**Hand-over after the visit to the cabinet wholesaler**

The customer sells small 10-inch wall cabinets to installers who fit out shops, surgeries and home offices. They want a 12-port Category 6 patch panel, unshielded and one unit high. Fixed cables end at its rear; patch cords plug in at the front.

- **Volume:** 50,000 a year.
- **Cabinet:** unit 44.45 mm high, front 254 mm wide at most. Hole centres are 236 mm across and 31.75 mm up, and the 236 may be 2 mm out. There is 222 mm clear between the rails. M6 cage nuts come with the cabinet; the panel brings its other fixings and something to tie the cables.
- **Depth:** 35 mm overall at most.
- **Mass:** 320 g at most with its fixings, for parcel post.
- **Front:** RJ45 to IEC 60603-7, good for 750 matings. A plug goes in with less than 20 N and, once latched, holds against 50 N.
- **Rear:** solid copper of 0.41 to 0.64 mm in insulation of 0.8 to 1.1 mm, put in with ordinary 110 punch-down tools (3.81 mm pitch). Allow 150 N a blow, on the bench or in the cabinet. A terminal must hold a thin wire after a thick one. Both colour codes, T568A and T568B, should be readable while wiring.
- **Performance:** near-end crosstalk loss of 54 dB at 100 MHz and 46 dB at 250 MHz between any two pairs. Each wire is rated at 1.5 A; powered cameras and phones draw up to 0.6 A.
- **Surroundings:** indoors, dry, -10 to +60 °C. Mouldings to UL 94 V-0.
- **Cost:** 18 dollars at most, packed, at our gate.

We have presses, moulding machines, machining, welding, painting and soldering lines. Regular suppliers cover castings, extrusions, circuit boards, plating, springs, print, cable, fasteners and packaging.

# The design

## What the rack and the tool demand

Three loads matter:

- a 150 N punch-down blow towards the front, on any terminal
- a 20 N push on a plug, towards the rear
- a 50 N pull on a latched cord, towards the front, which I take as 75 N to allow for a jerk

The blow is the largest. In the cabinet the panel hangs on four screws, so the blow bends the front across 236 mm.

## Fitting 96 terminals behind twelve ports

At 3.81 mm pitch, 96 terminals in one row are 366 mm long, and only 222 mm is free. Two rows put four terminals above and four below each port: 4 x 3.81 = 15.24 mm. That sets the port pitch at 15.5 mm.

The board stands parallel to the front, with jacks on one side and terminals on the other. The depth is 16.5 (jack) + 1.6 (board) + 12.9 (terminals) = 31 mm.

| Choice | Alternative | Why it loses |
|---|---|---|
| Upright board | Board lying flat behind the jacks, two terminal rows on top | 16.5 + 2 x 8.2 = 32.9 mm deep, which fits, but the tool must come from above, where the next unit sits; the blow acts 25 mm behind the plate |
| Six ports to a board | Twelve separate snap-in jacks | 600,000 small boards a year to buy and handle, not 100,000; the cost aim decides |
| Two modules of six | One module of twelve | Screw span grows from 99 to 208 mm, and the bend under a plug's push about ninefold |
| Steel front | Moulded ABS front | The blow gives about 95 MPa in 1.5 mm and 53 in 3 mm; ABS breaks near 40 |
| ABS rear carriers | Steel rear covers | A flat 1.5 mm cover weighs 42 g against about 15; two bring the panel to about 335 g |

## A front to take the blow

The plate is 1.5 mm steel with two flanges, 11 mm deep overall. A blow at the port nearest mid-span gives 150 N x 102.25 x 133.75 / 236 mm = 8,690 Nmm, beside a window. Flat sheet has a section modulus there of 27.7 x 1.5² / 6 = 10.4 mm³, so it would see about 840 MPa. The flanges raise the modulus to about 91 mm³, and the stress falls to 95 MPa if both share the load.

The flanges stop at 206 mm, short of the rails. Each ear therefore has a flat neck, 31.5 mm wide between the bend reliefs after the bezel post's notch is taken out. A blow at the end port gives 134 N x 14.25 mm / 11.8 mm³ = about 160 MPa if the whole neck shares it. This is the plate's weak place. DC01 yields at 140 to 280 MPa, and its soft coils would stay bent. I want 1.5 x 160 = 240 MPa or more, so the plate is HC260LA, which yields at 260 or above; it costs a little more and springs back further in the die.

That isn't enough for the lower terminals, 13 mm off the middle. One screw can take 134 x (0.5 + 13 / 31.75) = 122 N, and the 13.95 mm of neck below the notch then sees 122 x 14.25 / 5.2 = about 330 MPa. The flanges must run on past the notch, to about 217 mm.

Each jack has two 1.3 mm fins, which stand under both terminal rows and bear on the steel. They carry the blow on from the board to the plate. On the bench the jack faces, flush with the bezels, rest on the table.

## Holding the modules from behind

Each bezel has two 6 mm posts through the plate. A screw at each end clamps carrier, board and post together. Two studs, heat-staked behind the plate, hold the middle of the bezel's rails.

A plug's push runs through jack, board, carrier and screws to the bezel, which pulls back against the plate. Two ribs 12 mm deep stiffen the carrier. Alone they would bend about 0.5 mm under 20 N at mid-span.

The carrier's floor also traps the feet of the terminal blocks. Its back has tie anchors and, along each outer edge, a label strip with both colour codes. Three 6 mm cables side by side fill 18 of the 20 mm between the terminal rows, so they would cover a label there as wiring goes on; the strips lie beyond the rows. The flat edge is 5 mm high and the strip 4.4, which leaves each code a line of about 2 mm, so the print is small.

## Springs short enough for Category 6

Crosstalk grows with the length over which contacts run side by side. The springs rise straight from the board and reach the plug's blade in 9 to 10 mm. Odd and even pins part into two rows just behind the plug, and fine copper combs on the board must oppose the rest. Their lengths and gaps are still to be worked out, and the model's board has no copper yet.

Each spring is 0.35 mm phosphor bronze, tapering from 1.55 to 0.45 mm wide. I estimate 1.2 to 2.4 N a contact at up to 600 MPa, against a yield of 700; both need testing. Stainless strip has about five times the resistance, which counts against it at 1.5 A.

The 750 matings need thick gold, but only where the blade wipes. A belt mask on the reel puts 1.27 µm in a stripe there and leaves a flash elsewhere. The cost aim rules out masking cut springs one by one.

## Gripping thin wire after thick

The fork's slot is 0.32 mm, 0.09 below the thinnest copper. Its beams are 5 mm long from the eye's lower end to the wire, so that they spread for 0.64 mm wire and close again.

## Pieces, materials and processes

| Piece | In a panel | Material | Process and what it asks |
|---|---|---|---|
| Front plate | 1 | steel HC260LA | progressive die, powder coat; one thickness, bend reliefs |
| Bezel | 2 | ABS V0 | moulded; draft, cored posts |
| Jack housing | 12 | PBT-GF30 V0 | multi-cavity mould; front and rear cores, no slides |
| Contact insert | 12 | PBT-GF30 V0 | multi-cavity mould; slits along the pull |
| Jack springs | 48 short, 48 long | phosphor bronze, gold | progressive die, reel plating; generous bends |
| Circuit board | 2 | FR4, 1.6 mm | bought to our drawing |
| Terminal block | 12 | PC V0 | multi-cavity mould; pockets open to the foot |
| Fork contact | 96 | phosphor bronze, tin | progressive die; flat outline |
| Rear carrier | 2 | ABS V0 | moulded; open tray, tunnels cored through the floor |
| Wiring label | 4 | PET | printed, die-cut; round corners, one print for upper rows and one for lower |

PBT-GF30 goes where springs press for years at up to 60 °C and solder is close. ABS is enough for the bezel and carrier.

Bought: four 2.9 x 13 thread-forming screws, four M6 x 16 rack screws and two 2.5 x 150 cable ties.

## Building it

1. Press eight springs into each insert and snap it into its housing. Press eight forks into each block.
2. Set six blocks on each bare board and wave solder the forks, with the jacks' holes masked by a pallet.
3. Set six jacks on the other side, stake their pegs and solder the springs with a nozzle between the blocks.
4. Put the bezels on the plate and stake their studs.
5. Add the boards from behind, then carriers, screws and labels.
6. Test the wire map and pack with the loose kit.

## Check against the brief

| Target | Verdict |
|---|---|
| Rack fit | Met: front 253 x 44 mm (limit 254 x 44.45), 217.7 mm wide between the rails (limit 222); 12.5 mm slots take up the 2 mm |
| Depth 35 mm | Met: 31 mm, and 32.6 over the heads of the rack screws |
| Mass 320 g | Met: 280 g with the kit |
| Crosstalk | Not met yet: the combs are still to be worked out. With them I estimate 56 dB at 100 MHz and 46 at 250, so no margin at the top, and they will need trimming |
| IEC 60603-7 fit, plug force, 50 N hold, 750 matings | To be tested, the fit with the standard's gauges |
| Wire range and re-use | To be tested; 0.32 mm slot, estimated at 0.33 after the thickest wire |
| 150 N blow | Not met as drawn: the ear's neck sees up to 330 MPa against a yield of 260, and more in a small spot at the bend reliefs; the flanges must be lengthened, then tested |
| 1.5 A | To be tested; a spring of at most 8.5 milliohms gives off 1.5² x 8.5 = 19 mW, and the board's tracks are still to be sized |
| V-0 mouldings | To be tested; the grades are V-0, but UL 94 rates a grade by thickness, and some walls are only 0.4 to 0.6 mm; the bought nylon ties are still to be confirmed |
| -10 to +60 °C | To be tested, mainly for creep at the spring roots |
| Fixings, ties | Met: four rack screws, and one tie to six cables |
| Colour codes | To be tested; the strips lie beyond the terminal rows, clear of the cables, but the print is small |
| 18 dollars | Not costed, which must be done before release; served by the belt-masked gold, shared boards and repeated modules |

Two more weak spots stay open. A plug at the top of its tolerance, pried upwards, brings the short springs close to yield; their leaf must be reshaped to leave a margin. A 6-way telephone plug sets the springs of pins 1 and 8, which then press less; the customer must be asked whether telephones will be plugged in, and if so those springs need more travel.

Before release, the plate must get its longer flanges and be tried with 150 N blows at the end ports, and the label strips with six cables in place.

design.py (build123d, millimetres) builds the pieces and their assembly, and ends with product, the parts list, where each made piece names the folder of its shop programs. Its other words: bodies: what moves as one, the first standing still; joins: how the copies of a body hold; flexible: thin and springy; order: each copy with the way it comes from, and how far; stands: false if it is held, hung or bolted down; mounted: what a wall, door or bench holds; set: formed after fitting; beside: lies by the product; yearly: how many are made in a year; spec: the ratings, loads, sizes and flows of such a product; tools: tool points with their payload.

FILE: design.py
"""10-inch 1U patch panel with twelve Category 6 ports, in two modules of six."""
from math import atan, cos, degrees, radians, sin, tan

from build123d import *


PLAY, ROOM = 0.1, 0.5  # between small mouldings, and between a row of them and its window
DRAFT = 0.5
SLOPE = tan(radians(DRAFT))
ON_END = (Align.CENTER, Align.CENTER, Align.MIN)

# Front plate: 10-inch rack, 1U, holes 236 x 31.75, 222 clear between the rails
PANEL_L, PANEL_H, PANEL_D, PANEL_R, SHEET = 253, 44, 31, 3, 1.5
RACK_X, RACK_Z, SLOT_L, SLOT_W = 236, 31.75, 12.5, 7
FLANGE_L, FLANGE_D, CORNER_R, BEND_R = 206, 11, 0.8, 0.8
RELIEF_W, RELIEF_D = 1.5, 3.1  # as wide as the sheet is thick, and past the bend
WINDOW_L, WINDOW_H, NOTCH_W, STUD_Y, STUD_HOLE = 94, 16.3, 6.3, 11.4, 2.1

# Modules
MODULE_PITCH, MODULE_L = 109, 108.7
PORTS, PORT_PITCH, PORT_Z = 6, 15.5, 20.2
PORT_DROP = PANEL_H / 2 - PORT_Z
BEZEL_H, BEZEL_T, BEVEL, BEVEL_LAND = 26.4, 2, 2.6, 0.5
POST_X, POST_D, PILOT_D, PILOT_LEAD = 49.7, 6, 2.4, 1
SCREW_D, SCREW_L, SCREW_HEAD_D, SCREW_HEAD_H = 2.9, 13, 5.5, 2.4  # ST2.9

# Jack: RJ45 (8P8C) to IEC 60603-7; y from the middle of its face, depths from the face
JACK_W, JACK_H = 15.3, 15.8
MOUTH_W, MOUTH_H, MOUTH_FLOOR = 12.05, 6.95, -4.1  # the draft leaves 11.9 x 6.8 at the stop
LATCH_W, LATCH_STEP, LEVER_W = 6.3, 1.5, 4.06
GROOVE_D, GROOVE_H = 0.5, 4.2
CATCH_DEPTH, STOP_DEPTH = 2.4, 8.8
PINS, PIN_PITCH = 8, 1.02
JACK_L, JACK_WALL, JACK_FRONT, SHOULDER, FIN_Y = 16.5, 1.3, 1.9, 9.4, 16.5
LATCH_ROOM_W, LATCH_ROOM_TOP, CHAMBER_W, CHAMBER_L = 6.7, -1, 9.2, 4
COMB_H, COMB_D, COMB_SLOT, COMB_ANGLE, COMB_ROOF, LEDGE_Y = 1.2, 0.85, 0.6, 33, 13.3, 3.65
PEG_XYS, PEG_D, PEG_LEAD, STAKE_D, STAKE_H = [(-6.3, -4.2), (6.3, 3)], 1.85, 0.4, 2.6, 1.4

# Contact insert: a plate with a snap arm at each side, whose barbs catch at the ends of the jack's side grooves
SEAT_W, SEAT_TOP, INSERT_T, SLIT_FLOOR, SLIT_LEAD = 10, 7.15, 1.3, 0.3, 0.1
ARM_SPAN, ARM_W, ARM_ROOT, ARM_TIP, SNAP, SNAP_Z, SNAP_H = 11.8, 3.4, 0.9, 0.7, 0.3, 6.4, 1.1

# Jack springs, by their middle line: tapered leaves that rise from the board, 9 to 10 long to the plug's blade.
# Odd and even pins part just behind the plug into two rows, which sets 3 beside 5 and 4 beside 6 against the plug's crosstalk.
# Over the plug's tolerance each presses with 1.2 to 2.4 N at 14 to 19 degrees, at 600 MPa at most
SPRING_W, SPRING_T, SPRING_R, ROOT_W, SPRING_BARB, SPRING_TAIL = 0.45, 0.35, 1.05, 1.55, 0.08, 0.6
ROOT_Z, KNEE_Z, ELBOW_Z, TIP_Z, ARM_ANGLE, TIP_ANGLE = 2.1, 6.7, 10.8, 14.2, 9, 40
SHORT_TAIL, LONG_TAIL, TAIL_L, POINT_W, POINT_L = 0.5, -2.5, 2.4, 0.26, 0.6
SHORT_PRELOAD, LONG_PRELOAD = 2, 3.3  # degrees that the ledge lifts each spring from its free shape

# Board
BOARD_L, BOARD_H, BOARD_T, BOARD_R = 105, 34, 1.6, 1
SPRING_HOLE, FORK_HOLE, PEG_HOLE, SCREW_HOLE = 0.9, 1.1, 2, 3.2

# Terminal blocks: 110 punch-down, 3.81 pitch, solid wire of 0.41 to 0.64 in insulation of 0.8 to 1.1
WAYS, WAY_PITCH, ROW_PITCH = 8, 3.81, 26
BLOCK_L, BLOCK_W, TOOTH_W, FOOT_W, FOOT_H = 30.9, 6, 4, 8.2, 1.8
WIRE_SLOT, LIP_GAP, LIP_T, WIRE_ENTRY = 1.1, 0.7, 0.6, 1.3
WIRE_FLOOR, THROAT, LOW_TOOTH, TOOTH_TIP, TOOTH_LEAD = 7, 10.2, 11.8, 0.8, 1
POCKET_L, POCKET_W, POCKET_H, SLIT_W = 1.8, 3.2, 5.7, 0.5
FORK_T, FORK_W, FORK_TIP, FORK_H, FORK_TAIL = 0.4, 3, 1.8, 10, 0.8
FORK_SLOT, FORK_MOUTH, FORK_LEAD = 0.32, 1.1, 0.8
EYE_W, EYE_FROM, EYE_TO, FORK_BARB, BARB_Z = 0.4, 2.5, 6.6, 0.1, 1

# Rear carrier
CARRIER_H, CARRIER_BACK, CARRIER_WALL, CARRIER_R, LEG_H = 43.8, 19.5, 1.6, 0.5, 39.4
RIB_T, RIB_Y, BOSS_D = 1, 8, 8.2
KEEL_L, KEEL_T, KEEL_H, KEEL_Y = 96, 1.4, 12, 18.1
ANCHOR_X, ANCHOR_Y, ANCHOR_W, TIE_SLOT, TIE_GAP, ANCHOR_T = 50.4, 8, 3, 3.5, 2, 1.6
LABEL_L, LABEL_H, LABEL_T, LABEL_R, LABEL_Y = 93, 4.4, 0.2, 1, 18.8  # on the flat edges beyond the terminal rows

RACK_SCREW_D, RACK_SCREW_L, RACK_HEAD_D, RACK_HEAD_H, RACK_RIM, RACK_LEAD = 6, 16, 12, 3.6, 0.8, 0.6
SCREWS_LIE = [(39, -31, 37), (50, -39, 61), (62.5, -42, 78), (75, -42, 93)]
TIE_L, TIE_W, TIE_T, TIE_POINT, TIE_CURVE = 148, 2.5, 1, 8, 270
TIE_HEAD_L, TIE_HEAD_W, TIE_HEAD_H, TIE_EYE_L, TIE_EYE_W = 5, 4.7, 3.6, 1.6, 2.8
TIES_LIE = [(59, -17.5, -5), (37, -21.5, 0)]

NOSE_L = BEZEL_T + SHEET
JACK_PARTING = JACK_L - NOSE_L
BOARD_FRONT = JACK_L - BEZEL_T
BOARD_BACK = BOARD_FRONT + BOARD_T
BLOCK_H = PANEL_D - BEZEL_T - BOARD_BACK
FLOOR_T = CARRIER_BACK - BOARD_BACK - FOOT_H
CARRIER_PARTING = CARRIER_BACK - FLANGE_D - 3 * PLAY
MODULE_XS = [-MODULE_PITCH / 2, MODULE_PITCH / 2]
PORT_XS = [(i - (PORTS - 1) / 2) * PORT_PITCH for i in range(PORTS)]
PIN_XS = [(i - (PINS - 1) / 2) * PIN_PITCH for i in range(PINS)]
TAIL_XYS = list(zip(PIN_XS, [SHORT_TAIL, LONG_TAIL] * (PINS // 2)))
WAY_XS = [(i - (WAYS - 1) / 2) * WAY_PITCH for i in range(WAYS)]
BLOCK_XYS = [(x + PORT_PITCH / 2, y) for y in (ROW_PITCH / 2, -ROW_PITCH / 2) for x in PORT_XS[::2]]
SCREW_XYS = [(-POST_X, -PORT_DROP), (POST_X, -PORT_DROP)]
ANCHOR_XYS = [(x, y) for x in (-ANCHOR_X, ANCHOR_X) for y in (-ANCHOR_Y, ANCHOR_Y)]
STUD_XYS = [(0, -STUD_Y), (0, STUD_Y)]
GROOVE_Y = MOUTH_FLOOR + MOUTH_H / 2


def drafted(outline, z0, z1):
    """An outline at z0 drawn out to z1, narrowing by the mould's draft."""
    root = Plane((0, 0, z0), z_dir=(0, 0, z1 - z0))
    prisms = [Solid.extrude(Pos(0, 0, z0) * face, (0, 0, z1 - z0)) for face in outline.sketch.faces()]
    return [p.draft(p.faces().filter_by(Plane.XY, reverse=True), root, DRAFT) for p in prisms]


def band(width, low, high, mode=Mode.ADD):
    """Sketches a rectangle about the y axis, between two heights."""
    Polygon(mirrored([(width / 2, low), (width / 2, high)]), align=None, mode=mode)


def mirrored(half):
    """The corners of a symmetric outline, from those of its right half."""
    return half + [(-x, y) for x, y in reversed(half) if x]


def stud(grip, staked):
    """A stud that passes down through so thick a piece and is heat-staked; as moulded, its end has the head's volume."""
    end_d = STAKE_D if staked else PEG_D
    with BuildPart() as pin:
        with Locations((0, 0, -grip)):
            Cylinder(PEG_D / 2, grip, align=ON_END)
            Cylinder(end_d / 2, STAKE_H * (STAKE_D / end_d) ** 2, rotation=(180, 0, 0), align=ON_END)
        chamfer(pin.edges().group_by(Axis.Z)[0], PEG_LEAD)
    return pin.part


def make_front_plate():
    """Origin: the middle of the front face."""
    with BuildPart() as plate:
        with BuildSketch(Plane.YZ) as channel:
            Rectangle(FLANGE_D, PANEL_H, align=(Align.MIN, Align.CENTER))
            with Locations((SHEET, 0)):
                Rectangle(FLANGE_D, PANEL_H - 2 * SHEET, align=(Align.MIN, Align.CENTER), mode=Mode.SUBTRACT)
            fillet(channel.vertices().group_by(Axis.X)[1], BEND_R)
            fillet(channel.vertices().group_by(Axis.X)[0], BEND_R + SHEET)
        extrude(amount=FLANGE_L / 2, both=True)
        fillet(plate.edges().filter_by(Axis.Z).group_by(Axis.Y)[-1], CORNER_R)
        with BuildSketch(Plane.XZ) as ears:
            RectangleRounded(PANEL_L, PANEL_H, PANEL_R)
            Rectangle(FLANGE_L, PANEL_H, mode=Mode.SUBTRACT)
            with GridLocations(FLANGE_L + RELIEF_W, PANEL_H, 2, 2):
                SlotOverall(2 * RELIEF_D, RELIEF_W, rotation=90, mode=Mode.SUBTRACT)
            edge = ears.vertices().filter_by(lambda v: abs(v.Y) > PANEL_H / 2 - PLAY)
            fillet(edge.sort_by(lambda v: abs(v.X))[:4], CORNER_R)
            with GridLocations(RACK_X, RACK_Z, 2, 2):
                SlotOverall(SLOT_L, SLOT_W, mode=Mode.SUBTRACT)
        extrude(amount=-SHEET)
        with BuildSketch(Plane.XZ) as windows:  # with a notch for each of a bezel's posts and a hole for each stud
            with Locations([(x, -PORT_DROP) for x in MODULE_XS]):
                Rectangle(WINDOW_L, WINDOW_H)
                Rectangle(2 * POST_X, NOTCH_W)
            fillet(windows.vertices().filter_by(lambda v: abs(abs(v.X) - MODULE_PITCH / 2) < POST_X - ROOM), CORNER_R)
            with Locations([(x, -PORT_DROP) for x in MODULE_XS]):
                with GridLocations(2 * POST_X, 0, 2, 1):
                    Circle(NOTCH_W / 2)
                with Locations(STUD_XYS):
                    Circle(STUD_HOLE / 2)
        extrude(amount=-SHEET, mode=Mode.SUBTRACT)
    return plate.part


def make_bezel(staked=True):
    """Its back lies on the plate at z = 0; two posts reach through the plate to the board."""
    with BuildPart() as bezel:
        with BuildSketch():
            Rectangle(MODULE_L, BEZEL_H)
        extrude(amount=BEZEL_T)
        face = bezel.faces().sort_by(Axis.Z)[-1]
        chamfer(face.edges(), BEVEL, BEZEL_T - BEVEL_LAND, reference=face)
        with BuildSketch():
            Rectangle(2 * PORT_XS[-1] + JACK_W + ROOM, JACK_H + 3 * PLAY)
        extrude(amount=BEZEL_T, mode=Mode.SUBTRACT)
        with BuildSketch(mode=Mode.PRIVATE) as posts:
            with GridLocations(2 * POST_X, 0, 2, 1):
                Circle(POST_D / 2)
        add(drafted(posts, 0, -BOARD_FRONT))
        with BuildSketch(mode=Mode.PRIVATE) as pilots:
            with GridLocations(2 * POST_X, 0, 2, 1):
                Circle(PILOT_D / 2)
        add(drafted(pilots, -BOARD_FRONT, 0), mode=Mode.SUBTRACT)
        with BuildSketch(Plane.XY.offset(-BOARD_FRONT)):
            with GridLocations(2 * POST_X, 0, 2, 1):
                Circle((SCREW_D + PLAY) / 2)
        extrude(amount=PILOT_LEAD, mode=Mode.SUBTRACT)
        with Locations(STUD_XYS):  # they hold the middle of each rail to the plate
            add(stud(SHEET, staked))
    return bezel.part


def spring_line(tail):
    """Corners (y, z) of a jack spring: tail, root, the long spring's knee, the elbow beyond the plug's blade, and the tip."""
    knee, elbow = [(SHORT_TAIL + (z - ROOT_Z) * tan(radians(ARM_ANGLE)), z) for z in (KNEE_Z, ELBOW_Z)]
    tip = (elbow[0] + (TIP_Z - ELBOW_Z) * tan(radians(TIP_ANGLE)), TIP_Z)
    return [(tail, -TAIL_L), (tail, ROOT_Z), *[knee] * (tail == LONG_TAIL), elbow, tip]


def spring_outline():
    """Right half of a spring (x, z): pointed tail, shoulder, barb, tapered leaf, contact arm and chamfered tip."""
    barb_z = (SLIT_FLOOR + INSERT_T) / 2
    return [(POINT_W / 2, -TAIL_L), (SPRING_TAIL / 2, POINT_L - TAIL_L), (SPRING_TAIL / 2, SLIT_FLOOR),
            (ROOT_W / 2 - SPRING_BARB, SLIT_FLOOR), (ROOT_W / 2 + SPRING_BARB, barb_z), (ROOT_W / 2, barb_z), (ROOT_W / 2, INSERT_T),
            (SPRING_W / 2, KNEE_Z), (SPRING_W / 2, TIP_Z - POINT_W), (POINT_W / 2, TIP_Z + SPRING_T / 2)]


def make_spring(tail):
    with BuildPart() as spring:
        with BuildSketch(Plane.YZ):
            with BuildLine():
                FilletPolyline(spring_line(tail), radius=SPRING_R + SPRING_T / 2)
            trace(line_width=SPRING_T)
        extrude(amount=ROOT_W, both=True)
        with BuildSketch(Plane.XZ):
            Polygon(mirrored(spring_outline()), align=None)
        extrude(amount=SEAT_TOP, both=True, mode=Mode.INTERSECT)
    return spring.part


def make_short_spring():
    return make_spring(SHORT_TAIL)


def make_long_spring():
    return make_spring(LONG_TAIL)


def plug_room():
    """What the front core leaves open in a jack: the plug's cavity, its side grooves and the two latch slots."""
    with BuildPart() as room:
        with BuildSketch(mode=Mode.PRIVATE) as mouth:
            band(MOUTH_W, MOUTH_FLOOR, MOUTH_FLOOR + MOUTH_H)
        add(drafted(mouth, JACK_L, JACK_L - STOP_DEPTH))
        with BuildSketch(mode=Mode.PRIVATE) as grooves:
            with Locations((0, GROOVE_Y)):
                Rectangle(MOUTH_W + 2 * GROOVE_D, GROOVE_H)
        add(drafted(grooves, JACK_L, SNAP_Z))
        with BuildSketch(Plane.XY.offset(JACK_L)):
            band(LATCH_W, MOUTH_FLOOR - LATCH_STEP, 0)
            band(LEVER_W, -SHOULDER, 0)
        extrude(amount=-CATCH_DEPTH)
    return room.part


def spring_room():
    """What the rear core leaves open: the insert's seat, the springs' chamber and comb, and the room behind the catches."""
    arms_low, arms_high = GROOVE_Y - ARM_W / 2 - PLAY, GROOVE_Y + ARM_W / 2 + PLAY
    front, roof = JACK_L - JACK_FRONT, SEAT_TOP - JACK_L * SLOPE
    under_elbow = spring_line(SHORT_TAIL)[-2][0] - SPRING_T / 2 / cos(radians(TIP_ANGLE))
    ledge = ELBOW_Z + (LEDGE_Y - under_elbow) / tan(radians(TIP_ANGLE))  # the tips press on its edge
    lean = Pos(0, roof, COMB_ROOF) * Rot(-COMB_ANGLE, 0, 0)  # the comb leans back along the path of the tips
    with BuildPart() as room:
        for width, low, high, depth in [(SEAT_W, MOUTH_FLOOR, SEAT_TOP, INSERT_T),
                                        (ARM_SPAN + 2 * PLAY, arms_low, arms_high, SNAP_Z),
                                        (CHAMBER_W, MOUTH_FLOOR, SEAT_TOP, CHAMBER_L),
                                        (CHAMBER_W, arms_low, SEAT_TOP, ledge),
                                        (CHAMBER_W, LEDGE_Y, SEAT_TOP, front - COMB_H),
                                        (LATCH_ROOM_W, JACK_WALL - SHOULDER, LATCH_ROOM_TOP, JACK_L - CATCH_DEPTH)]:
            with BuildSketch(mode=Mode.PRIVATE) as plan:
                band(width, low, high)
            add(drafted(plan, 0, depth))
        with Locations(lean * Pos(0, 0, -COMB_D)):
            Box(SEAT_W, JACK_L / 2, COMB_D * 2, align=ON_END, mode=Mode.SUBTRACT)
        with BuildSketch(*[Plane.YZ.offset(x) for x in PIN_XS]):
            Polygon((LEDGE_Y, ELBOW_Z), (roof, ELBOW_Z), (roof, COMB_ROOF), (roof - (front - COMB_ROOF) / tan(radians(COMB_ANGLE)), front),
                    (LEDGE_Y, front), align=None)
        extrude(amount=COMB_SLOT / 2, both=True)
    return room.part


def make_jack_housing(staked=True):
    """Stands on the board at z = 0; its fins back the terminal rows, and bear on the steel plate beside the flanges."""
    with BuildPart() as jack:
        with BuildSketch(mode=Mode.PRIVATE) as nose:
            Rectangle(JACK_W, JACK_H)
        add(drafted(nose, JACK_PARTING, JACK_L))
        with BuildSketch(mode=Mode.PRIVATE) as body:
            band(CHAMBER_W + 2 * JACK_WALL + ROOM, 0, SEAT_TOP + JACK_WALL)
            band(JACK_W, MOUTH_FLOOR - JACK_WALL, MOUTH_FLOOR + MOUTH_H + JACK_WALL)
            band(LATCH_ROOM_W + 2 * JACK_WALL, -SHOULDER, 0)
            band(JACK_WALL, PORT_DROP - FIN_Y, PORT_DROP + FIN_Y)
        add(drafted(body, JACK_PARTING, 0))
        add([plug_room(), spring_room()], mode=Mode.SUBTRACT)
        with Locations(PEG_XYS):  # at opposite corners, clear of the neighbours'
            add(stud(BOARD_T, staked))
    return jack.part


def snap_arm():
    """Right half of the insert's snap arms (x, z), from the plate's back round the barb to the plate's front."""
    root, catch = ARM_SPAN / 2, SNAP_Z + PLAY / 2
    neck = root + catch * SLOPE
    return [(root, 0), (neck, catch), (neck + SNAP, catch), (neck + SNAP, catch + SNAP), (neck - PLAY, SNAP_Z + SNAP_H),
            (neck - ARM_TIP, SNAP_Z + SNAP_H), (root - ARM_ROOT, INSERT_T)]


def make_contact_insert():
    # Clamps the springs' roots in two rows of slits, which fit the strip without play and into which the barbs bite
    with BuildPart() as insert:
        with BuildSketch(mode=Mode.PRIVATE) as span:
            band(JACK_W, GROOVE_Y - ARM_W / 2, GROOVE_Y + ARM_W / 2)
        with BuildSketch(Plane.XZ):
            Polygon(mirrored(snap_arm()), align=None)
        extrude(amount=ARM_W, both=True)
        add(drafted(span, 0, SNAP_Z + SNAP_H), mode=Mode.INTERSECT)
        with BuildSketch(mode=Mode.PRIVATE) as plate:
            band(SEAT_W - PLAY, MOUTH_FLOOR + PLAY / 2, SEAT_TOP - PLAY / 2)
        add(drafted(plate, 0, INSERT_T))
        for width, floor in (SPRING_TAIL + PLAY, 0), (ROOT_W, SLIT_FLOOR):
            with BuildSketch(Plane.XY.offset(floor)):
                with Locations(TAIL_XYS):
                    Rectangle(width, SPRING_T)
            extrude(amount=INSERT_T, mode=Mode.SUBTRACT)
        chamfer(insert.edges(Select.LAST).filter_by(Axis.X).group_by(Axis.Z)[-1], SLIT_LEAD)
    return insert.part


def make_board():
    # Jacks on top, terminal blocks underneath
    with BuildPart() as board:
        with BuildSketch():
            RectangleRounded(BOARD_L, BOARD_H, BOARD_R)
            with Locations(SCREW_XYS):
                Circle(SCREW_HOLE / 2, mode=Mode.SUBTRACT)
            with Locations([(x, -PORT_DROP) for x in PORT_XS]):
                with Locations(PEG_XYS):
                    Circle(PEG_HOLE / 2, mode=Mode.SUBTRACT)
                with Locations(TAIL_XYS):
                    Circle(SPRING_HOLE / 2, mode=Mode.SUBTRACT)
            with Locations(BLOCK_XYS), GridLocations(WAY_PITCH, 0, WAYS, 1):
                Circle(FORK_HOLE / 2, mode=Mode.SUBTRACT)
        extrude(amount=BOARD_T)
    return board.part


def fork_pockets():
    """Eight slits for the forks, open at the block's foot, each crossed by a pocket that keeps the walls even."""
    with BuildPart() as pockets:
        for length, width, height in (POCKET_L, POCKET_W, POCKET_H), (FORK_W, SLIT_W, THROAT):
            with BuildSketch(mode=Mode.PRIVATE) as mouths:
                with GridLocations(WAY_PITCH, 0, WAYS, 1):
                    Rectangle(length, width + 2 * height * SLOPE)
            add(drafted(mouths, 0, height))
    return pockets.part


def wire_slots(gap):
    """Right half of the two wire slots round a tall tooth (x, z), so wide at their floor; they open in a self-locking wedge."""
    way, flare, beyond = WAY_PITCH / 2, 2 * (THROAT - WIRE_FLOOR) * SLOPE, WAY_PITCH + ROOM
    side = [(gap / 2, WIRE_FLOOR), (gap / 2 + flare, THROAT), (WIRE_ENTRY / 2, LOW_TOOTH)]
    return [(0, BLOCK_H), (TOOTH_TIP / 2, BLOCK_H), *[(way - x, z) for x, z in reversed(side)], *[(way + x, z) for x, z in side],
            (beyond, LOW_TOOTH), (beyond, BLOCK_H + 1)]


def make_terminal_block():
    # Four pairs; a tall tooth splits each pair, and the carrier holds the foot down
    # Lips on both sides of a fork pinch the insulation, and the tool's knife trims the wire on the ledge beside the teeth
    with BuildPart() as block:
        for width, height in (FOOT_W, FOOT_H), (BLOCK_W, WIRE_FLOOR), (TOOTH_W, BLOCK_H):
            with BuildSketch(mode=Mode.PRIVATE) as plan:
                Rectangle(BLOCK_L, width)
            add(drafted(plan, 0, height))
        chamfer(block.edges().filter_by(Axis.X).group_by(Axis.Z)[-1], TOOTH_LEAD)
        for gap, reach in (LIP_GAP, BLOCK_W), (WIRE_SLOT, TOOTH_W / 2 - LIP_T):
            with BuildSketch(Plane.XZ):
                with GridLocations(2 * WAY_PITCH, 0, WAYS // 2, 1):
                    Polygon(mirrored(wire_slots(gap)), align=None)
            extrude(amount=reach, both=True, mode=Mode.SUBTRACT)
        add(fork_pockets(), mode=Mode.SUBTRACT)
    return block.part

def fork_outline():
    """Right half of a fork (x, z): tail, shoulder, barb and tapered beam, to the tip."""
    barb = FORK_W / 2 + FORK_BARB
    return [(FORK_TAIL / 4, -TAIL_L), (FORK_TAIL / 2, FORK_TAIL / 2 - TAIL_L), (FORK_TAIL / 2, 0), (FORK_W / 2, 0),
            (FORK_W / 2, BARB_Z / 2), (barb, BARB_Z / 2), (barb, BARB_Z), (FORK_W / 2, 2 * BARB_Z),
            (FORK_W / 2, EYE_FROM), (FORK_TIP / 2, FORK_H)]

def fork_throat():
    """Right half of the slot: the mouth cuts the insulation; beams 5 long squeeze the copper with 4 to 15 N, and spring back."""
    return [(FORK_SLOT / 2, EYE_TO - EYE_W), (FORK_SLOT / 2, FORK_H - FORK_LEAD), (FORK_MOUTH / 2, FORK_H)]


def make_fork_contact():
    # Its shoulders stand on the board at z = 0, and its barbs keep it in the block until it is soldered
    with BuildPart() as fork:
        with BuildSketch(Plane.XZ):
            Polygon(mirrored(fork_outline()), align=None)
            Polygon(mirrored(fork_throat()), align=None, mode=Mode.SUBTRACT)
            with Locations((0, (EYE_FROM + EYE_TO) / 2)):
                SlotOverall(EYE_TO - EYE_FROM, EYE_W, rotation=90, mode=Mode.SUBTRACT)
        extrude(amount=FORK_T / 2, both=True)
    return fork.part


def tie_tunnels():
    """The way for a cable tie under each of the carrier's four anchors, cored through the floor."""
    with BuildPart() as tunnels:
        with BuildSketch(mode=Mode.PRIVATE) as plan:
            with Locations(ANCHOR_XYS):
                Rectangle(TIE_SLOT, ANCHOR_W + 1)
        add(drafted(plan, FLOOR_T, -TIE_GAP))
    return tunnels.part


def screw_wells():
    """Wells that sink the screws' heads in the carrier's back, so that a tie passes over them."""
    with BuildPart() as wells:
        with Locations(SCREW_XYS):
            Cylinder((SCREW_HEAD_D + ROOM) / 2, SCREW_HEAD_H, align=ON_END)
            Cylinder(SCREW_HOLE / 2, FLOOR_T + FOOT_H, align=ON_END)
    return wells.part


def carrier_hollow():
    """The room for the board inside the carrier."""
    with BuildPart() as hollow:
        with BuildSketch(mode=Mode.PRIVATE) as inside:
            Rectangle(MODULE_L - 2 * CARRIER_WALL, CARRIER_H - 2 * CARRIER_WALL)
        add(drafted(inside, CARRIER_PARTING, FLOOR_T))
        fillet(hollow.edges() - hollow.edges().group_by(Axis.Z)[-1], CARRIER_R)
    return hollow.part


def make_rear_carrier():
    """A tray with its back at z = 0; its end walls run on between the flanges and stand on the plate."""
    with BuildPart() as carrier:
        with BuildSketch(mode=Mode.PRIVATE) as rim:
            Rectangle(MODULE_L, CARRIER_H)
        add(drafted(rim, CARRIER_PARTING, 0))
        fillet(carrier.edges().group_by(Axis.Z)[0], CARRIER_R)
        add(carrier_hollow(), mode=Mode.SUBTRACT)
        with BuildSketch(mode=Mode.PRIVATE) as legs:
            with GridLocations(MODULE_L - CARRIER_WALL, 0, 2, 1):
                Rectangle(CARRIER_WALL, LEG_H)
        add(drafted(legs, CARRIER_PARTING, CARRIER_BACK - SHEET))
        with BuildSketch(mode=Mode.PRIVATE) as ribs:  # two ribs, and a boss round each screw, bear on the board
            with GridLocations(0, 2 * RIB_Y, 1, 2):
                Rectangle(PORTS * PORT_PITCH, RIB_T)
            with Locations(SCREW_XYS):
                Circle(BOSS_D / 2)
        add(drafted(ribs, FLOOR_T, FLOOR_T + FOOT_H))
        with BuildSketch(mode=Mode.PRIVATE) as keels:  # deep ribs beside the board bear a push on a plug
            with GridLocations(0, 2 * KEEL_Y, 1, 2):
                Rectangle(KEEL_L, KEEL_T)
        add(drafted(keels, FLOOR_T, FLOOR_T + KEEL_H))
        with BuildSketch():  # tie anchors, on both sides of the cables' lane
            with Locations(ANCHOR_XYS):
                Rectangle(TIE_SLOT + 2 * ANCHOR_T, ANCHOR_W)
        extrude(amount=-TIE_GAP - ANCHOR_T)
        add([tie_tunnels(), screw_wells()], mode=Mode.SUBTRACT)
        with BuildSketch():  # windows for the terminal rows
            with GridLocations(0, ROW_PITCH, 1, 2):
                Rectangle(PORTS * PORT_PITCH + ROOM, BLOCK_W + ROOM)
        extrude(amount=FLOOR_T, mode=Mode.SUBTRACT)
    return carrier.part


def make_wiring_label():
    # A self-adhesive strip beside a terminal row, for the T568A and T568B colour codes
    with BuildPart() as label:
        with BuildSketch():
            RectangleRounded(LABEL_L, LABEL_H, LABEL_R)
        extrude(amount=LABEL_T)
    return label.part


def make_screw(d, length, head_d, head_h, rim, tip_d, tip_l):
    """A domed head with a Pozidriv recess; the shank points to -z."""
    recess = 0.6 * d
    with BuildPart() as screw:
        with BuildSketch(Plane.XZ):
            with BuildLine():
                Polyline((0, head_h), (0, -length), (tip_d / 2, -length), (d / 2, tip_l - length), (d / 2, 0), (head_d / 2, 0), (head_d / 2, rim))
                TangentArc((0, head_h), (head_d / 2, rim), tangent=(1, 0))
            make_face()
        revolve(axis=Axis.Z)
        for angle, half_width, depth, reach in (0, d / 8, recess, 0.6 * d), (45, d / 30, recess / 2, 0.8 * d):  # the wings, and the ticks between them
            with BuildSketch(Plane.XZ):
                Polygon(mirrored([(d / 6, head_h - depth), (reach, head_h)]), align=None)
            wing = extrude(amount=half_width, both=True, mode=Mode.PRIVATE)
            with PolarLocations(0, 2, angle, angular_range=180):
                add(wing, mode=Mode.SUBTRACT)
        with Locations((0, 0, head_h - recess / 2)):
            Cone(d / 12, d / 3, recess, mode=Mode.SUBTRACT)
    return screw.part


def make_module_screw():
    return make_screw(SCREW_D, SCREW_L, SCREW_HEAD_D, SCREW_HEAD_H, rim=1.3, tip_d=0.6, tip_l=2.3)


def make_rack_screw():
    return make_screw(RACK_SCREW_D, RACK_SCREW_L, RACK_HEAD_D, RACK_HEAD_H, RACK_RIM, RACK_SCREW_D - 2 * RACK_LEAD, RACK_LEAD)


def make_cable_tie():
    # The strap's teeth and the head's pawl are left off
    with BuildPart() as tie:
        with BuildSketch(Plane.YZ):
            Rectangle(TIE_T, TIE_W)
        revolve(axis=Axis((0, -TIE_CURVE, 0), (0, 0, 1)), revolution_arc=degrees((TIE_L - TIE_POINT) / TIE_CURVE))
        end = tie.faces().sort_by(Axis.X)[0]
        with BuildSketch(Plane(end.center_location.position, (0, 0, 1), end.normal_at()).offset(TIE_POINT)) as point:
            Rectangle(TIE_W / 2, TIE_T / 2)
        loft([end, point.sketch.face()])
        with BuildSketch(Plane.XZ):
            RectangleRounded(TIE_HEAD_L, TIE_HEAD_W, TIE_T)
        extrude(amount=TIE_HEAD_H / 2, both=True)
        Box(TIE_EYE_L, TIE_HEAD_H, TIE_EYE_W, mode=Mode.SUBTRACT)
    return tie.part


if __name__ == "__main__":
    FORWARD, REARWARD = Rot(90, 0, 0), Rot(-90, 0, 0)
    jacks = [Pos(m + x, BOARD_FRONT, PORT_Z) * FORWARD for m in MODULE_XS for x in PORT_XS]
    blocks = [Pos(m + x, BOARD_BACK, PANEL_H / 2 + y) * REARWARD for m in MODULE_XS for x, y in BLOCK_XYS]
    backs = [Pos(m, CARRIER_BACK, PANEL_H / 2) for m in MODULE_XS]
    lean = atan((RACK_HEAD_D - RACK_SCREW_D) / 2 / (RACK_SCREW_L - RACK_LEAD))
    droop = atan((TIE_HEAD_W - TIE_W) / 2 / TIE_L)
    bezel, housing, insert, board = make_bezel(), make_jack_housing(), make_contact_insert(), make_board()
    short_spring, long_spring, block, fork = make_short_spring(), make_long_spring(), make_terminal_block(), make_fork_contact()
    carrier, label, screw, rack_screw, tie = make_rear_carrier(), make_wiring_label(), make_module_screw(), make_rack_screw(), make_cable_tie()
    assembly = Compound(children=[
        Pos(0, 0, PANEL_H / 2) * make_front_plate(),  # Front plate-1
        *[Pos(m, 0, PORT_Z) * FORWARD * bezel for m in MODULE_XS],  # Bezel
        *[at * housing for at in jacks],  # Jack housing
        *[at * insert for at in jacks],  # Contact insert
        *[at * Pos(x, 0) * short_spring for at in jacks for x in PIN_XS[::2]],  # Short contact spring
        *[at * Pos(x, 0) * long_spring for at in jacks for x in PIN_XS[1::2]],  # Long contact spring
        *[Pos(m, BOARD_BACK, PANEL_H / 2) * FORWARD * board for m in MODULE_XS],  # Circuit board
        *[at * block for at in blocks],  # Terminal block
        *[at * Pos(x, 0) * fork for at in blocks for x in WAY_XS],  # Fork contact
        *[at * FORWARD * carrier for at in backs],  # Rear carrier
        *[at * Pos(x, -SCREW_HEAD_H, z) * REARWARD * screw for at in backs for x, z in SCREW_XYS],  # Module screw
        *[at * REARWARD * Pos(0, y) * label for at in backs for y in (-LABEL_Y, LABEL_Y)],  # Wiring label
        *[Pos(x, y, RACK_HEAD_D / 2 * cos(lean)) * Rot(0, 0, a) * Rot(0, degrees(lean) - 90, 0) * rack_screw for x, y, a in SCREWS_LIE],  # Rack screw
        *[Pos(x, y, TIE_HEAD_W / 2) * Rot(0, 0, a) * Rot(0, -degrees(droop), 0) * tie for x, y, a in TIES_LIE],  # Cable tie
    ])


def copies(name, count, group=1):
    """The names of the copies in the first, second ... group of so many."""
    return [f"{name}-{count * (group - 1) + i + 1}" for i in range(count)]


def springs_of(jack):
    return copies("Short contact spring", PINS // 2, jack) + copies("Long contact spring", PINS // 2, jack)


FRONT, REAR, ABOVE = [0, -1, 0], [0, 1, 0], [0, 0, 1]
KIT = copies("Cable tie", 2) + copies("Rack screw", 4)
joins, order = [], []
for n in range(1, 2 * PORTS + 1):
    host = f"Circuit board-{(n - 1) // PORTS + 1}"
    joins += [[f"Jack housing-{n}", host, "stake"], [f"Contact insert-{n}", f"Jack housing-{n}", "snap"]]
    joins += [[s, f"Contact insert-{n}", "press"] for s in springs_of(n)]
    joins += [[f, f"Terminal block-{n}", "press"] for f in copies("Fork contact", WAYS, n)]
    joins += [[c, host, "solder"] for c in springs_of(n) + copies("Fork contact", WAYS, n)]
    order += [{"group": f"insert-{n}", "steps": [{"put": [f"Contact insert-{n}"]}, {"put": springs_of(n), "from": FRONT, "travel": 12}]},
              {"group": f"jack-{n}", "steps": [{"put": [f"Jack housing-{n}"]}, {"put": [f"@insert-{n}"], "from": REAR, "travel": 18}]},
              {"group": f"block-{n}", "steps": [{"put": [f"Terminal block-{n}"]}, {"put": copies("Fork contact", WAYS, n), "from": FRONT, "travel": 14}]}]
# The forks are wave soldered on the bare board, in a pallet that keeps the jacks' holes open;
# the springs then by a nozzle, in the lane between the blocks
for m in 1, 2:
    joins += [[strip, f"Rear carrier-{m}", "glue"] for strip in copies("Wiring label", 2, m)]
    joins += [[f"Bezel-{m}", "Front plate-1", "stake"]]
    order += [{"group": f"module-{m}", "steps": [{"put": [f"Circuit board-{m}"]},
                                                 *[{"put": [b], "from": REAR, "travel": 8} for b in copies("@block", PORTS, m)],
                                                 *[{"put": [j], "from": FRONT, "travel": 8} for j in copies("@jack", PORTS, m)]]}]
order += [{"put": ["Front plate-1"]},
          {"put": copies("Bezel", 2), "from": FRONT, "travel": 18},
          *[{"put": [module], "from": REAR, "travel": 18} for module in copies("@module", 2)],
          {"put": copies("Rear carrier", 2), "from": REAR, "travel": 30},
          {"put": copies("Module screw", 4), "from": REAR, "travel": 25},
          {"put": copies("Wiring label", 4), "from": REAR, "travel": 12},
          *[{"put": [loose], "from": ABOVE, "travel": 15} for loose in KIT]]

product = {
    "name": "10-inch 1U patch panel, 12 ports, Category 6",
    "yearly": 50000,
    "pieces": {
        "Front plate": {"folder": "front_plate", "material": "steel HC260LA", "finish": "black paint"},
        "Bezel": {"folder": "bezel", "material": "ABS V0", "finish": "black plastic", "set": True},
        "Jack housing": {"folder": "jack_housing", "material": "PBT-GF30 V0", "finish": "black plastic", "set": True},
        "Contact insert": {"folder": "contact_insert", "material": "PBT-GF30 V0", "finish": "black plastic"},
        # Springs and forks are CuSn8 (C5210) in spring temper, which yields at about 700 MPa
        "Short contact spring": {"folder": "short_spring", "material": "phosphor bronze", "finish": "gold", "flexible": True},
        "Long contact spring": {"folder": "long_spring", "material": "phosphor bronze", "finish": "gold", "flexible": True},
        "Circuit board": {"folder": "board", "material": "FR4", "finish": "black plastic"},  # black solder mask
        "Terminal block": {"folder": "terminal_block", "material": "PC V0", "finish": "white plastic"},
        "Fork contact": {"folder": "fork_contact", "material": "phosphor bronze", "finish": "tin", "flexible": True},
        "Rear carrier": {"folder": "rear_carrier", "material": "ABS V0", "finish": "black plastic"},
        "Wiring label": {"folder": "wiring_label", "material": "PET", "finish": "white plastic"},
        "Module screw": {"bought": "TAPPING 2.9x13", "finish": "blackened steel"},
        "Rack screw": {"bought": "mushroom-head screw M6 x 16, Pozidriv recess", "material": "steel", "finish": "blackened steel", "grams": 4.6,
                       "threads": [{"male": True, "d": RACK_SCREW_D, "pitch": 1, "from": [0, 0, 0], "to": [0, 0, -RACK_SCREW_L]}]},
        "Cable tie": {"bought": "cable tie 2.5 x 150, nylon, 80 N", "material": "pa66", "finish": "natural white nylon", "grams": 0.45, "flexible": True},
    },
    "bodies": {"panel": ["Front plate-1"]},
    "joins": joins,
    "order": order,
    "stands": False,
    "mounted": ["Front plate-1"],
    "beside": KIT,
    "spec": {
        "size": [PANEL_L, PANEL_D, PANEL_H], "grams": 280, "watts": 0,
        "mates": [["Jack housing-1", "RJ45 jack"], ["Front plate-1", "rack 10 1U"]],
        "swap": {"pull": FRONT, "grip": "Front plate-1", "tools": True, "undo": copies("Rack screw", 4)},  # once the kit's screws hold it in a rack
        "amps": {"Short contact spring-1": 1.5, "Long contact spring-1": 1.5, "Fork contact-1": 1.5},  # all 96 ways alike
        "loads": [{"on": "Terminal block-2", "newtons": 150, "way": FRONT},  # punch-down blow, through the jacks' fins into the plate
                  {"on": "Jack housing-3", "newtons": 20, "way": REAR},  # plug going in, through the carrier and its screws
                  {"on": "Jack housing-4", "newtons": 75, "way": FRONT}],  # pull on a latched cord
    },
}
